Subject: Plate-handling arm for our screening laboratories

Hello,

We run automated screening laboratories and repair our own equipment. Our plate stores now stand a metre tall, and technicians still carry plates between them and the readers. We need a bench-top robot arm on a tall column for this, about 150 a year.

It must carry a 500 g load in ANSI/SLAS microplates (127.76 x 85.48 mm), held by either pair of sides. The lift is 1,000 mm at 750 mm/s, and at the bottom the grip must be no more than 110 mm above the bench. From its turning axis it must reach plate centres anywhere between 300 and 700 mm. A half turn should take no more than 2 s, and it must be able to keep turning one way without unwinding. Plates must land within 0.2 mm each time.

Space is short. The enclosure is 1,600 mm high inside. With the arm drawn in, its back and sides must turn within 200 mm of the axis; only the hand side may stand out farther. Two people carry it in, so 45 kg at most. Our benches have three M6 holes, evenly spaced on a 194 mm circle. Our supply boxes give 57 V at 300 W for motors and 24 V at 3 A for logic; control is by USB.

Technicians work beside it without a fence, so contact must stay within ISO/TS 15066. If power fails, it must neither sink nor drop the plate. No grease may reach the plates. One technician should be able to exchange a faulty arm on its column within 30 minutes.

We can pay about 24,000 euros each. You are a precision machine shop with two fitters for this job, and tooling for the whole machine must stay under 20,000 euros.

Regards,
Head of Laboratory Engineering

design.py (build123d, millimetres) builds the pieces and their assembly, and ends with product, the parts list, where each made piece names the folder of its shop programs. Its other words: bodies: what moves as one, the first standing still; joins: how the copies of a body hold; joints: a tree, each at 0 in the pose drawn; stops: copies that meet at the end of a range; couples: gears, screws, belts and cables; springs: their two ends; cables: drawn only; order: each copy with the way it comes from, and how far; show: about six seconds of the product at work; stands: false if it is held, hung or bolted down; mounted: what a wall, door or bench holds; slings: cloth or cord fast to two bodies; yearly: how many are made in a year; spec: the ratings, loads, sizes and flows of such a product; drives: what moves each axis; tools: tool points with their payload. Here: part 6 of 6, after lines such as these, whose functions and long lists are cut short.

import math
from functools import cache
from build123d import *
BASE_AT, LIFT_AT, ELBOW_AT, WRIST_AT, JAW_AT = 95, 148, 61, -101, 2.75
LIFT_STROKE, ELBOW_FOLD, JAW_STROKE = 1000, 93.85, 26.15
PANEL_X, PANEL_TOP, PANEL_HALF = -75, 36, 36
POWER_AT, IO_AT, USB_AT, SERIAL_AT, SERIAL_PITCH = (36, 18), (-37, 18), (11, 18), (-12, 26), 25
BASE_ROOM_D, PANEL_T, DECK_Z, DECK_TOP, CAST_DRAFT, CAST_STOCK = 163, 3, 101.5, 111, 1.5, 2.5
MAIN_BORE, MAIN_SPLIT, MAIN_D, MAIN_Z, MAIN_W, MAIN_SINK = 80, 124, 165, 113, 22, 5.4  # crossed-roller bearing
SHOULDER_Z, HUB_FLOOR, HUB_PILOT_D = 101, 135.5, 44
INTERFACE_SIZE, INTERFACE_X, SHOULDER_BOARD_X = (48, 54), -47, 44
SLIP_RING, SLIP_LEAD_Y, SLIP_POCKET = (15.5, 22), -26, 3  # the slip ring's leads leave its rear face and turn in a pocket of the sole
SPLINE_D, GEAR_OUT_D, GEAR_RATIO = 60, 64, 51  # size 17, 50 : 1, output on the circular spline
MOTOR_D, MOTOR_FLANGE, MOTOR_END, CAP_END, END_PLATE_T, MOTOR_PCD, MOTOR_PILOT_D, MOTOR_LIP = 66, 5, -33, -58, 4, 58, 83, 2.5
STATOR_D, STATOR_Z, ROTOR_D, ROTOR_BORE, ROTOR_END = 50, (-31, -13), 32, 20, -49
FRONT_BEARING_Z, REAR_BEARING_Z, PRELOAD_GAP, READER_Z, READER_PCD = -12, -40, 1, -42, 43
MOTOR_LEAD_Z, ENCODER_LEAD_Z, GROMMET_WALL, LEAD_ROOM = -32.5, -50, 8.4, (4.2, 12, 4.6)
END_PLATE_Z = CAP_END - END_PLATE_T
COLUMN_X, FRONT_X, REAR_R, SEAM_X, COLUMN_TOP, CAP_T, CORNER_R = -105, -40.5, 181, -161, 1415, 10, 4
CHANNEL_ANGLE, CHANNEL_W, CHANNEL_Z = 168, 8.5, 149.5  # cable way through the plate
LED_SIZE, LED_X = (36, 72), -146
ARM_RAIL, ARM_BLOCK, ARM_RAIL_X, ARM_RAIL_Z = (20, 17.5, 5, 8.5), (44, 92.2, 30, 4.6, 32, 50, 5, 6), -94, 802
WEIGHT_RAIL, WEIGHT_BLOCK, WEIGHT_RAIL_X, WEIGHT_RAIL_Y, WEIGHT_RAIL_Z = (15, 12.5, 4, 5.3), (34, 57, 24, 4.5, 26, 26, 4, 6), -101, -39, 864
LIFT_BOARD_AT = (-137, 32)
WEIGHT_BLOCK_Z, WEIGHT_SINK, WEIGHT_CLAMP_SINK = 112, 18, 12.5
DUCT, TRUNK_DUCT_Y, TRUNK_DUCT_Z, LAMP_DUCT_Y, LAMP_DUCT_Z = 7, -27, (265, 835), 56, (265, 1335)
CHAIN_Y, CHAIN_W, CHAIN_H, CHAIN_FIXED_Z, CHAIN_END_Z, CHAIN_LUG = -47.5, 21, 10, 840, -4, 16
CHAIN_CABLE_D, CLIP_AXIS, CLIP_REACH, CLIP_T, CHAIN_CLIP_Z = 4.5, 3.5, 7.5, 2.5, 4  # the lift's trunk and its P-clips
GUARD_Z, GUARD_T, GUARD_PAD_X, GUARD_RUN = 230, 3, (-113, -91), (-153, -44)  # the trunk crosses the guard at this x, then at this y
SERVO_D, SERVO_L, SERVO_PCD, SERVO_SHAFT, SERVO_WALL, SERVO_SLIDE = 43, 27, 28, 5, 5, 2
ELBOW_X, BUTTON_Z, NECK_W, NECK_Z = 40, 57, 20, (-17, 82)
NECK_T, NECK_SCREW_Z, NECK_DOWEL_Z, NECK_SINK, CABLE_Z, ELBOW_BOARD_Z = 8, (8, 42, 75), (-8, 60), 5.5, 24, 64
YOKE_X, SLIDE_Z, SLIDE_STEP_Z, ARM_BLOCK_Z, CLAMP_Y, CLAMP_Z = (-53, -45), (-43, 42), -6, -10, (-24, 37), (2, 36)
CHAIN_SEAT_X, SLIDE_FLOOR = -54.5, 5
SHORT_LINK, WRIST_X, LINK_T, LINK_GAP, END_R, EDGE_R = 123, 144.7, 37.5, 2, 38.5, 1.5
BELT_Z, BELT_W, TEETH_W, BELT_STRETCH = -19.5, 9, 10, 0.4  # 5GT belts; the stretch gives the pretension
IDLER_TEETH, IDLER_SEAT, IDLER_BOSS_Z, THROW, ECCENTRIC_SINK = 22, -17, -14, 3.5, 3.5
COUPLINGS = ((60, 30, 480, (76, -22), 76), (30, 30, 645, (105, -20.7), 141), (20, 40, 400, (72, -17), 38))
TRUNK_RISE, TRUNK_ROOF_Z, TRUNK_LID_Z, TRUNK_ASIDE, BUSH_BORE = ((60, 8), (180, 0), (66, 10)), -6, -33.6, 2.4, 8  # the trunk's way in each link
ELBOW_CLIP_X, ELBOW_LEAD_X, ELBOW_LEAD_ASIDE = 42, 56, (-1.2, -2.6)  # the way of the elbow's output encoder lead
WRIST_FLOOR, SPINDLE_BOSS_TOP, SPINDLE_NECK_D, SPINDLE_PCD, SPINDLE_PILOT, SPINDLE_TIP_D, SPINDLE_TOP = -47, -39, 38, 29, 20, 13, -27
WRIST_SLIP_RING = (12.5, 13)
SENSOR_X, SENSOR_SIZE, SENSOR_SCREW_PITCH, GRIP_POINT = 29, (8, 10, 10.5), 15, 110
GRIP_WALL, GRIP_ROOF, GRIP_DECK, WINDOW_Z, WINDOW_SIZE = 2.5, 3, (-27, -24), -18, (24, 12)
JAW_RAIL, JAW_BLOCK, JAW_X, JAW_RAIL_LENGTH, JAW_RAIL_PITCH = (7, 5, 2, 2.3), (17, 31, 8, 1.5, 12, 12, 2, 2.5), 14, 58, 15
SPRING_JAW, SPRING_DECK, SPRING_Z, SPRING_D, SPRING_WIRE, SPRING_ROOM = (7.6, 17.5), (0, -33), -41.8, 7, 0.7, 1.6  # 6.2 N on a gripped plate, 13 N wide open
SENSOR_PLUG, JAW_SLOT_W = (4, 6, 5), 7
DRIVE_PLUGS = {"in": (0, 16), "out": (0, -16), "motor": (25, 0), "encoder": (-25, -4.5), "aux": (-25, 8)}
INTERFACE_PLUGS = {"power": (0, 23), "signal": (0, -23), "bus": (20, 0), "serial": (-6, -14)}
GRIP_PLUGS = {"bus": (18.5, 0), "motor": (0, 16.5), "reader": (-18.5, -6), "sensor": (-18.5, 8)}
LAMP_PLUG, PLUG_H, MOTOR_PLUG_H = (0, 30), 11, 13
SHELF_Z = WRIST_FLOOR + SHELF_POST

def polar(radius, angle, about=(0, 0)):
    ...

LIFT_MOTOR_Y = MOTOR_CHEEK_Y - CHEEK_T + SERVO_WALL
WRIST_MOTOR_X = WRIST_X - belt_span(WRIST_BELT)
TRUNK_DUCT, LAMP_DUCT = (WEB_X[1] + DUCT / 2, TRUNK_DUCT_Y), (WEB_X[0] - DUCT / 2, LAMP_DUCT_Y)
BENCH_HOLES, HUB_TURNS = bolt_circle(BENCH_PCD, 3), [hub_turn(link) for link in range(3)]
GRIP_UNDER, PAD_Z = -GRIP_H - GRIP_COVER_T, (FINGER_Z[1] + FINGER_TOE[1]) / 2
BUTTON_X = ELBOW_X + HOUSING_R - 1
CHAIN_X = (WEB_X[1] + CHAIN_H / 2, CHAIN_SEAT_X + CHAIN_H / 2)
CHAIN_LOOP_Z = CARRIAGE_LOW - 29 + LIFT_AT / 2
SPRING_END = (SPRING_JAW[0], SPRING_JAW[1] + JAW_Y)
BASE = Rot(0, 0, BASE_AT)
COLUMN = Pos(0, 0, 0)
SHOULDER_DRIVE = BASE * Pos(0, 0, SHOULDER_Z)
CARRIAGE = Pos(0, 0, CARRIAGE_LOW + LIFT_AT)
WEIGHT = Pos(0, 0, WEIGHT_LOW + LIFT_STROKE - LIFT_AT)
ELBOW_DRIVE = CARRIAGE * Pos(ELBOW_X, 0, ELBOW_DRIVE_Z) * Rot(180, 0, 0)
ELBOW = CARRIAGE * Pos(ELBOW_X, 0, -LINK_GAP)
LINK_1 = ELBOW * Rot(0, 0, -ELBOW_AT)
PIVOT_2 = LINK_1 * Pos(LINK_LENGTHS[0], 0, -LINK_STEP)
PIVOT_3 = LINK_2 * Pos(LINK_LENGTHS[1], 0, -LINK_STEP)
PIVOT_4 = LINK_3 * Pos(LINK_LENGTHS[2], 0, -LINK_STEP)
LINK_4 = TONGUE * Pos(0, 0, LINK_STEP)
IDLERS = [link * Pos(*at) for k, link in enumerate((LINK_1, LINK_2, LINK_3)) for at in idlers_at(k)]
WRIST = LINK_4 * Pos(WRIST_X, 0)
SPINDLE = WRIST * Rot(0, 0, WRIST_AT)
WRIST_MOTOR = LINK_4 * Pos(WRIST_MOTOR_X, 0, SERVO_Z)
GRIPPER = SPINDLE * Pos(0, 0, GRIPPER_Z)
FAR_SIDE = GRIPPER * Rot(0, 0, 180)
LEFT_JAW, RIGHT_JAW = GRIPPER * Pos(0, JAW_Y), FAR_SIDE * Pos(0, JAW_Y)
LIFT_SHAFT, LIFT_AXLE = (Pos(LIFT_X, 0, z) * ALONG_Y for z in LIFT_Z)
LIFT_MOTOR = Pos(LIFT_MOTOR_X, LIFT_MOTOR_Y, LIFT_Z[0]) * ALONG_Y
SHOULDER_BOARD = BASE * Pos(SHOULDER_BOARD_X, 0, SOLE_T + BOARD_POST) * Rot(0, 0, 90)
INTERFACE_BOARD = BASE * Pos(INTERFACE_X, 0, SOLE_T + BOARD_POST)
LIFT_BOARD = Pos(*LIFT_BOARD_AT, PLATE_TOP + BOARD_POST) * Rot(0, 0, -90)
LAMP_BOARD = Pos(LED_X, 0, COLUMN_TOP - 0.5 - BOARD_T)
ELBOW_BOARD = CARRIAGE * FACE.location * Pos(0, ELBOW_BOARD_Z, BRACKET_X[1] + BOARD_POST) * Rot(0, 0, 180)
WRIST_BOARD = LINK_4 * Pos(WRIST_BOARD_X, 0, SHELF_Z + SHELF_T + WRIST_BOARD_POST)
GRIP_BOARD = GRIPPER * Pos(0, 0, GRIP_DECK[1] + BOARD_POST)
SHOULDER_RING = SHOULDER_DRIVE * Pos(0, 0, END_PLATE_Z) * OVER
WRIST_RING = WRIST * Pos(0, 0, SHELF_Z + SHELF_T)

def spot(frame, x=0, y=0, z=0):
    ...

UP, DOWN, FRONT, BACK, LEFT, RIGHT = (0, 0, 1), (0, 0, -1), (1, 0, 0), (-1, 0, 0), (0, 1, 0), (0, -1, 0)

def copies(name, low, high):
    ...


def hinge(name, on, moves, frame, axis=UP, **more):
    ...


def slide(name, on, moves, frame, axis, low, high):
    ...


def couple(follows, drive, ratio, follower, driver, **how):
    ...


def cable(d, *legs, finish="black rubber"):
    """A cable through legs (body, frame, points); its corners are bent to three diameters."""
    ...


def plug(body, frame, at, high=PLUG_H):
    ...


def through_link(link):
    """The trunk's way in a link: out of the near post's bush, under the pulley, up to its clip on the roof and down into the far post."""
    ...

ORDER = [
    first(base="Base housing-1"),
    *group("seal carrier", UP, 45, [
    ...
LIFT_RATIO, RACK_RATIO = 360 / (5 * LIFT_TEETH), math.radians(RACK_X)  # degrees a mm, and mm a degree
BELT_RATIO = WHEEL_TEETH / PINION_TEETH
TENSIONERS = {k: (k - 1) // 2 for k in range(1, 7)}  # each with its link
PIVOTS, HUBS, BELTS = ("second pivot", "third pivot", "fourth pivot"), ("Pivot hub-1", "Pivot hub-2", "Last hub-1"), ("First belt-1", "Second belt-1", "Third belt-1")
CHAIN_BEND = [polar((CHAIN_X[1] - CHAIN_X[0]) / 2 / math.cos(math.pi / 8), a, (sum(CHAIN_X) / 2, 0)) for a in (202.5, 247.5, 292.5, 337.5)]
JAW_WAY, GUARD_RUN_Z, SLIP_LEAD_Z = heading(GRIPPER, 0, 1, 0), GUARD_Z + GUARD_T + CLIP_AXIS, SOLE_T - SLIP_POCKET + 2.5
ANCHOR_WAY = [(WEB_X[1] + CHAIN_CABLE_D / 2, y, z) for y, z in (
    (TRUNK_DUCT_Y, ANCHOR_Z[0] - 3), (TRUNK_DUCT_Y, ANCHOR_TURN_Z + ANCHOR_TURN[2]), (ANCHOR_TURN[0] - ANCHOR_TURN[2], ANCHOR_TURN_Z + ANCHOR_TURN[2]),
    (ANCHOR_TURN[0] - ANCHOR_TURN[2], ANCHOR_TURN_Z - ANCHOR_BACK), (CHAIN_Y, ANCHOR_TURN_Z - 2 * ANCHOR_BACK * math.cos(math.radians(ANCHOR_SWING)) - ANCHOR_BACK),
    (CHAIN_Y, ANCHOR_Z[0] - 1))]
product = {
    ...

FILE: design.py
    "joints": [
        hinge("shoulder", "base", "column", Pos(0, 0, MAIN_Z + MAIN_W / 2)),
        hinge("shoulder rotor", "base", "shoulder_rotor", SHOULDER_DRIVE * Pos(0, 0, sum(STATOR_Z) / 2)),
        slide("lift", "column", "carriage", CARRIAGE * Pos(ARM_RAIL_X + 10, 0, ARM_BLOCK_Z), UP, -LIFT_AT, LIFT_STROKE - LIFT_AT),
        slide("counterweight", "column", "weight", WEIGHT * Pos(WEIGHT_RAIL_X - 8, WEIGHT_RAIL_Y, WEIGHT_BLOCK_Z), UP, LIFT_AT - LIFT_STROKE, LIFT_AT),
        hinge("lift shaft", "column", "lift_shaft", LIFT_SHAFT, LEFT),
        hinge("lift rotor", "column", "lift_rotor", LIFT_MOTOR, LEFT),
        hinge("upper pulley", "column", "upper_pulley", LIFT_AXLE, LEFT),
        hinge("elbow", "carriage", "link_1", ELBOW, range=[ELBOW_AT - ELBOW_FOLD, ELBOW_AT]),
        hinge("elbow rotor", "carriage", "elbow_rotor", ELBOW_DRIVE * Pos(0, 0, sum(STATOR_Z) / 2)),
        hinge("second pivot", "link_1", "link_2", PIVOT_2 * Pos(0, 0, 10)),
        hinge("third pivot", "link_2", "link_3", PIVOT_3 * Pos(0, 0, 10)),
        hinge("fourth pivot", "link_3", "link_4", PIVOT_4 * Pos(0, 0, 10)),
        *(hinge(f"tensioner {k}", f"link_{link + 1}", f"idler_{k}", IDLERS[k - 1] * Pos(0, 0, BELT_Z)) for k, link in TENSIONERS.items()),
        hinge("wrist", "link_4", "gripper", WRIST * Pos(0, 0, WRIST_FLOOR)),
        hinge("wrist rotor", "link_4", "wrist_rotor", WRIST_MOTOR),
        slide("grip", "gripper", "left_jaw", LEFT_JAW * Pos(JAW_X, 0, GRIP_DECK[0] - 3), JAW_WAY, -JAW_AT, JAW_STROKE - JAW_AT),
        hinge("grip pinion", "gripper", "grip_pinion", GRIPPER * Pos(0, 0, GRIP_DECK[0])),
        slide("right jaw", "gripper", "right_jaw", RIGHT_JAW * Pos(JAW_X, 0, GRIP_DECK[0] - 3), JAW_WAY, JAW_AT - JAW_STROKE, JAW_AT),
    ],

    "stops": [
        {"joint": "lift", "at": -LIFT_AT, "between": ["Slide plate-1", "Buffer-1"]},
        {"joint": "lift", "at": LIFT_STROKE - LIFT_AT, "between": ["Shock absorber-2", "Motor cheek-1"]},
        {"joint": "elbow", "at": ELBOW_AT, "between": ["Dowel 6x12-1", "Elbow bracket-1"]},
        {"joint": "elbow", "at": ELBOW_AT - ELBOW_FOLD, "between": ["Dowel 6x12-1", "Elbow bracket-1"]},
        {"joint": "grip", "at": -JAW_AT, "between": ["Jaw-1", "Gripper cover-1"]},
        {"joint": "grip", "at": JAW_STROKE - JAW_AT, "between": ["Jaw-1", "Gripper cover-1"]},
    ],
    "couples": [
        couple("shoulder rotor", "shoulder", GEAR_RATIO, "Shoulder wave generator-1", "Shoulder circular spline-1", unit=True),
        couple("lift shaft", "lift", -LIFT_RATIO, "Lift pulley-1", "Slide plate-1", belt="Lift belt-1"),
        couple("counterweight", "lift shaft", 1 / LIFT_RATIO, "Weight clamp-1", "Lift pulley-1", belt="Lift belt-1"),
        couple("upper pulley", "lift shaft", 1, "Upper pulley-1", "Lift pulley-1", belt="Lift belt-1"),
        couple("lift rotor", "lift shaft", BELT_RATIO, "Belt pinion-1", "Lift wheel-1", belt="Lift motor belt-1"),
        couple("elbow rotor", "elbow", GEAR_RATIO, "Elbow wave generator-1", "Elbow circular spline-1", unit=True),
        # In each link the near pulley belongs to the link before, so it turns backward as seen from the link.
        couple("second pivot", "elbow", -COUPLINGS[0][0] / COUPLINGS[0][1], "Pivot hub-1", "Elbow pulley-1", belt="First belt-1"),
        couple("third pivot", "second pivot", -COUPLINGS[1][0] / COUPLINGS[1][1], "Pivot hub-2", "Second pulley-1", belt="Second belt-1"),
        couple("fourth pivot", "third pivot", -COUPLINGS[2][0] / COUPLINGS[2][1], "Last hub-1", "Third pulley-1", belt="Third belt-1"),
        *(couple(f"tensioner {k}", PIVOTS[link], COUPLINGS[link][1] / IDLER_TEETH, f"Idler-{k}", HUBS[link], belt=BELTS[link]) for k, link in TENSIONERS.items()),
        couple("wrist rotor", "wrist", BELT_RATIO, "Belt pinion-2", "Wrist spindle-1", belt="Wrist belt-1"),
        couple("grip pinion", "grip", 1 / RACK_RATIO, "Gripper pinion-1", "Jaw-1"),
        couple("right jaw", "grip pinion", -RACK_RATIO, "Jaw-2", "Gripper pinion-1"),
    ],
    "drives": [
        {"joint": "shoulder", "by": ["Stator-1", "Rotor-1"], "rated": 7.3, "peak": 14.5, "speed": 145, "brake": False},
        {"joint": "lift", "by": ["Servo case-1", "Servo shaft-1"], "rated": 21.7, "peak": 43.3, "speed": 750, "brake": False},
        {"joint": "elbow", "by": ["Stator-2", "Rotor-2"], "rated": 5.7, "peak": 11.3, "speed": 84, "brake": False},
        {"joint": "wrist", "by": ["Servo case-2", "Servo shaft-2"], "rated": 0.61, "peak": 1.22, "speed": 500, "brake": False},
        {"joint": "grip", "by": ["Gearmotor case-1", "Gearmotor shaft-1"], "rated": 44, "peak": 44, "speed": 47, "brake": False},  # 0.2 N m on the pinion, shared by the two jaws
    ],
    "tools": [{"on": "Gripper housing-1", "at": spot(GRIPPER, GRIP_POINT, 0, PAD_Z), "payload_kg": 0.5}],
    "springs": [
        {"copy": "Jaw spring-1", "from": ["gripper", spot(GRIPPER, *SPRING_DECK, SPRING_Z)], "to": ["left_jaw", spot(GRIPPER, *SPRING_END, SPRING_Z)]},
        {"copy": "Jaw spring-2", "from": ["gripper", spot(FAR_SIDE, *SPRING_DECK, SPRING_Z)], "to": ["right_jaw", spot(FAR_SIDE, *SPRING_END, SPRING_Z)]},
    ],
    "slings": [["Cable chain-1", "column", "carriage"]],
    # Rails, from the supply box through the power socket: 57 V 5.3 A for the motors, 24 V 3 A for logic and gripper; each board makes
    # its own 5 V 0.5 A (encoders, lamps) and 3.3 V. The trunk chains them from board to board with CAN, RS232 and the stop line.
    # The interface board has a 4 A fuse and a suppressor in the trunk's 57 V, a 1 A fuse in its 24 V and a 0.3 A PTC in the signal socket's.
    # A TVS array behind its USB socket guards both data lines and VBUS.
    # Each bridge has a current trip, a 3 A fuse, and behind the fuse its own DC link: a 47 uF hybrid polymer capacitor for 1.36 A of ripple,
    # three 4.7 uF ceramics and a suppressor.
    # The stop is category 1, on two lines of the power socket. The button opens the halt line, and the interface board has every drive brake;
    # half a second later the supply box opens the stop line, which shuts down every bridge, and drops the 57 V. The box clamps that rail at 60 V.
    # Shoulder: stator (2.3 A peak), rotor and output encoders -> Drive board-2. Lift: servo (1.6 A), its encoder, lamps -> Drive board-1.
    # Elbow: stator (1.8 A), rotor and output encoders, teach button -> Drive board-3. Wrist: servo (1.6 A), its encoder, output encoder -> Drive board-4.
    # Shoulder, elbow and wrist read their place from the output encoders at power-up; the lift's encoder counts its turns without power.
    # Gripper: gearmotor (0.4 A) with its encoder, barcode reader, plate sensor -> Gripper board-1.
    # The trunk's plugs bear 6 A, the motor plugs 3 A, and the gripper's 1 A. No axis has a brake, and there is no fan.
    # From the lift's drive to the elbow's the trunk is a PUR-jacketed chain cable, six twisted pairs of 0.14 mm2, for bends of 4 d in motion and 3 d
    # at rest. Two P-clips hold it on the belt guard; the anchor grips it at the chain's fixed end, and a third P-clip at the moving one.
    # Elsewhere it is twelve fine-stranded PTFE cores with CAN as a twisted pair: AWG 24 (4 mm together) as far as the lift's drive, and AWG 28 (3 mm)
    # in the arm, loose, to take the twist in the posts. They are laid at half reach, with their contacts crimped on, and pushed into their plugs afterwards.
    "cables": [
        # base: panel sockets to the interface board, trunk to the shoulder's drive and slip ring, shoulder motor and encoders
        cable(4, ("base", BASE, (PANEL_X + 12, *POWER_AT), (INTERFACE_X, POWER_AT[0], 22)), plug("base", INTERFACE_BOARD, INTERFACE_PLUGS["power"])),
        cable(4, ("base", BASE, (PANEL_X + 12, *IO_AT), (INTERFACE_X, IO_AT[0], 22)), plug("base", INTERFACE_BOARD, INTERFACE_PLUGS["signal"])),
        cable(2, ("base", BASE, (PANEL_X + PANEL_T + 10, *SERIAL_AT), (-53, -14, SERIAL_AT[1])), plug("base", INTERFACE_BOARD, INTERFACE_PLUGS["serial"])),
        cable(4, plug("base", INTERFACE_BOARD, INTERFACE_PLUGS["bus"]), ("base", BASE, (-27, 26, 23), (28, 26, 23)), plug("base", SHOULDER_BOARD, DRIVE_PLUGS["in"])),
        cable(4, plug("base", SHOULDER_BOARD, DRIVE_PLUGS["out"]),
              ("base", BASE, (60, 0, 34), (0, SLIP_LEAD_Y, 34), (0, SLIP_LEAD_Y, SLIP_LEAD_Z), (0, 0, SLIP_LEAD_Z)), ("base", SHOULDER_RING, (0, 0, SLIP_RING[1]))),
        cable(3, ("base", SHOULDER_DRIVE, (-22, 0, MOTOR_LEAD_Z), (-46, 0, MOTOR_LEAD_Z)), ("base", BASE, (-46, 42, 65), (44, 44, 45), (44, 25, 37)),
              plug("base", SHOULDER_BOARD, DRIVE_PLUGS["motor"], MOTOR_PLUG_H)),
        cable(2, ("base", SHOULDER_DRIVE, (-20.5, 1.2, READER_Z - 2.5), (-23, 1.2, ENCODER_LEAD_Z + 0.8), (-46, 1.2, ENCODER_LEAD_Z + 0.8)),
              ("base", BASE, (-46, -43, 48), (51, -43, 38), (51, -25, 32)), plug("base", SHOULDER_BOARD, (-25, -7))),
        cable(2, ("base", SHOULDER_DRIVE, (-20.5, -1.2, CAP_END + 3.5), (-24, -1.2, ENCODER_LEAD_Z - 0.8), (-42, -1.2, ENCODER_LEAD_Z - 0.8)),
              ("base", BASE, (-42, -39, 45), (46, -39, 35), (46, -25, 30)), plug("base", SHOULDER_BOARD, (-25, -2))),
        # column: trunk from the slip ring to the lift's drive, lift motor and encoder, lamps
        cable(4, ("column", COLUMN, (0, 0, SHOULDER_Z + END_PLATE_Z + 10), (0, 0, 147), (*polar(47, CHANNEL_ANGLE), 147), (*polar(63, CHANNEL_ANGLE), 153),
                  (*polar(110, CHANNEL_ANGLE), 153)), plug("column", LIFT_BOARD, (4, 18))),
        cable(3, ("column", COLUMN, (-137, LIFT_MOTOR_Y + SERVO_L, 192), (-137, 9, 192)), plug("column", LIFT_BOARD, DRIVE_PLUGS["motor"], MOTOR_PLUG_H)),
        cable(2, ("column", COLUMN, (-146, LIFT_MOTOR_Y + SERVO_L, 196), (-141.5, 57, 196)), plug("column", LIFT_BOARD, DRIVE_PLUGS["encoder"])),
        cable(2, plug("column", LIFT_BOARD, DRIVE_PLUGS["aux"]), ("column", COLUMN, (-129, 57, 232), (*LAMP_DUCT, 232), (*LAMP_DUCT, 1410), (LED_X, 54, 1410)),
              plug("column", LAMP_BOARD, (0, 35), -2.9)),
        # trunk over the belt guard, up its duct on the web, through the anchor, the cable chain and the neck to the elbow's drive
        cable(CHAIN_CABLE_D, plug("column", LIFT_BOARD, DRIVE_PLUGS["out"]),
              ("column", COLUMN, (GUARD_RUN[0], LIFT_BOARD_AT[1], GUARD_RUN_Z), (*GUARD_RUN, GUARD_RUN_Z), (-116, GUARD_RUN[1], GUARD_RUN_Z), (*TRUNK_DUCT, GUARD_RUN_Z),
               (*TRUNK_DUCT, TRUNK_DUCT_Z[1]), *ANCHOR_WAY, (CHAIN_X[0], CHAIN_Y, CHAIN_FIXED_Z - 4), *((x, CHAIN_Y, CHAIN_LOOP_Z + z) for x, z in CHAIN_BEND)),
              ("carriage", CARRIAGE, (CHAIN_X[1], CHAIN_Y, CHAIN_END_Z - 8), *((CHAIN_SEAT_X + CLIP_AXIS, CHAIN_Y, z) for z in (CHAIN_END_Z + 2, CABLE_Z)),
               (-49, -1, CABLE_Z), (-5.5, -1, CABLE_Z)),
              plug("carriage", ELBOW_BOARD, DRIVE_PLUGS["in"])),
        # elbow motor, rotor encoder and teach button; the output encoder's lead comes up the elbow post beside the trunk
        cable(3, ("carriage", ELBOW_DRIVE, (-22, 0, MOTOR_LEAD_Z), (-43.5, 0, MOTOR_LEAD_Z)), plug("carriage", ELBOW_BOARD, DRIVE_PLUGS["motor"], MOTOR_PLUG_H)),
        cable(2, ("carriage", ELBOW_DRIVE, (-20.5, 0, READER_Z - 2.5), (-24, 0, ENCODER_LEAD_Z + 0.8), (-41, 0, ENCODER_LEAD_Z)), plug("carriage", ELBOW_BOARD, (-25, -2))),
        cable(2, ("link_1", LINK_1, (24, 0, TRUNK_ROOF_Z - 0.2), (ELBOW_LEAD_X, 0, TRUNK_ROOF_Z - 0.2), (ELBOW_LEAD_X, ELBOW_LEAD_ASIDE[1], TRUNK_LID_Z),
                  (*ELBOW_LEAD_ASIDE, TRUNK_LID_Z), (*ELBOW_LEAD_ASIDE, -20)),
              ("carriage", CARRIAGE, (ELBOW_X - 3, -0.5, 90), (ELBOW_X - 3, -0.5, 104), (-5.5, 25, 104)), plug("carriage", ELBOW_BOARD, (-25, -7))),
        cable(1.5, ("carriage", CARRIAGE, (BUTTON_X - 8, 6, BUTTON_Z), *((*polar(38, a, (ELBOW_X, 0)), BUTTON_Z) for a in (30, 60, 90, 120))),
              plug("carriage", ELBOW_BOARD, DRIVE_PLUGS["aux"])),
        # trunk down the elbow post and through the four hollow pivots to the wrist's drive
        cable(3, plug("carriage", ELBOW_BOARD, DRIVE_PLUGS["out"]), ("carriage", CARRIAGE, (-5.5, 0, 107), (ELBOW_X, 0, 107), (ELBOW_X, 0, 90)),
              *(through_link(link) for link in range(3)),
              ("link_4", LINK_4, (-TRUNK_ASIDE, 0, -39.5), (-TRUNK_ASIDE, 0, -53.1), (20, 0, -53.1), (55, 15, -53.1), (55, 15, -6)), plug("link_4", WRIST_BOARD, DRIVE_PLUGS["in"])),
        # wrist motor, its encoder, the output encoder, and the slip ring's eight leads, which lie side by side under the lid
        cable(2, ("link_4", LINK_4, (WRIST_MOTOR_X - SERVO_D / 2, 2.5, -30), (57, 2.5, -30), (57, 2.5, -5)), plug("link_4", WRIST_BOARD, DRIVE_PLUGS["motor"], MOTOR_PLUG_H)),
        cable(2, ("link_4", LINK_4, (WRIST_MOTOR_X - SERVO_D / 2, -2.5, -30), (57, -2.5, -30), (57, -2.5, -7)), plug("link_4", WRIST_BOARD, (-25, -2.5))),
        cable(2, ("link_4", LINK_4, (WRIST_X - 9, -12.6, SHELF_Z - 1.3), (122, -18, -27), (108, -23.5, -27), (76, -23.5, -27), (57, -9, -27), (57, -7, -7)),
              plug("link_4", WRIST_BOARD, (-25, -7))),
        cable(1, plug("link_4", WRIST_BOARD, DRIVE_PLUGS["out"]), ("link_4", LINK_4, (118, -14, -4.5), (WRIST_X, 0, -4.5)), ("link_4", WRIST_RING, (0, 0, WRIST_SLIP_RING[1]))),
        # gripper: trunk from the slip ring, gearmotor, barcode reader and plate sensor
        cable(3, ("gripper", SPINDLE, (0, 0, SPINDLE_TOP - 2.7)), ("gripper", GRIPPER, (-2.3, 0, 20), (-2.3, 0, -4.1), (13, 0, -4.1)), plug("gripper", GRIP_BOARD, GRIP_PLUGS["bus"])),
        cable(2, ("gripper", GRIPPER, (0, 11, -8.5)), plug("gripper", GRIP_BOARD, GRIP_PLUGS["motor"], PLUG_H - 1.5)),
        cable(1, ("gripper", GRIPPER, (-27, -6, GRIP_DECK[1] + 11.5), (-27, -6, -7)), plug("gripper", GRIP_BOARD, GRIP_PLUGS["reader"])),
        cable(1, ("gripper", GRIPPER, (SENSOR_X, 0, GRIP_UNDER + SENSOR_PLUG[2]), (SENSOR_X, 0, -8), (22, 10, -8), (14, 21, -8), (-14, 21, -8)),
              plug("gripper", GRIP_BOARD, GRIP_PLUGS["sensor"])),
    ],
    "order": ORDER,
    "show": [
        {"move": {"wrist": -WRIST_AT, "grip": 20, "elbow": 40, "lift": -120}, "seconds": 1.2},
        {"move": {"grip": 0}, "seconds": 0.5},
        {"move": {"elbow": -30, "lift": 0}, "seconds": 1.0},
        {"move": {"shoulder": -100, "lift": 700}, "seconds": 1.4},
        {"move": {"elbow": 55, "wrist": -WRIST_AT - 90}, "seconds": 1.2},
        {"move": {"grip": 20, "lift": 670}, "seconds": 0.5},
        {"move": {"shoulder": 0, "lift": 0, "elbow": 0, "wrist": 0, "grip": 0}, "seconds": 1.4},
    ],
    "stands": False,
    "mounted": ["Sole-1", *copies("Bench bolt", 1, 3)],
    "spec": {
        "grams": 39000,
        "size": [None, None, COLUMN_TOP + CAP_T],
        "volts": 57,
        "watts": 300,
        "mates": [["Sole-1", f"holes {math.dist(*BENCH_HOLES[:2]):.0f}"]],  # the three bench bolts, from one to the next
    },
}
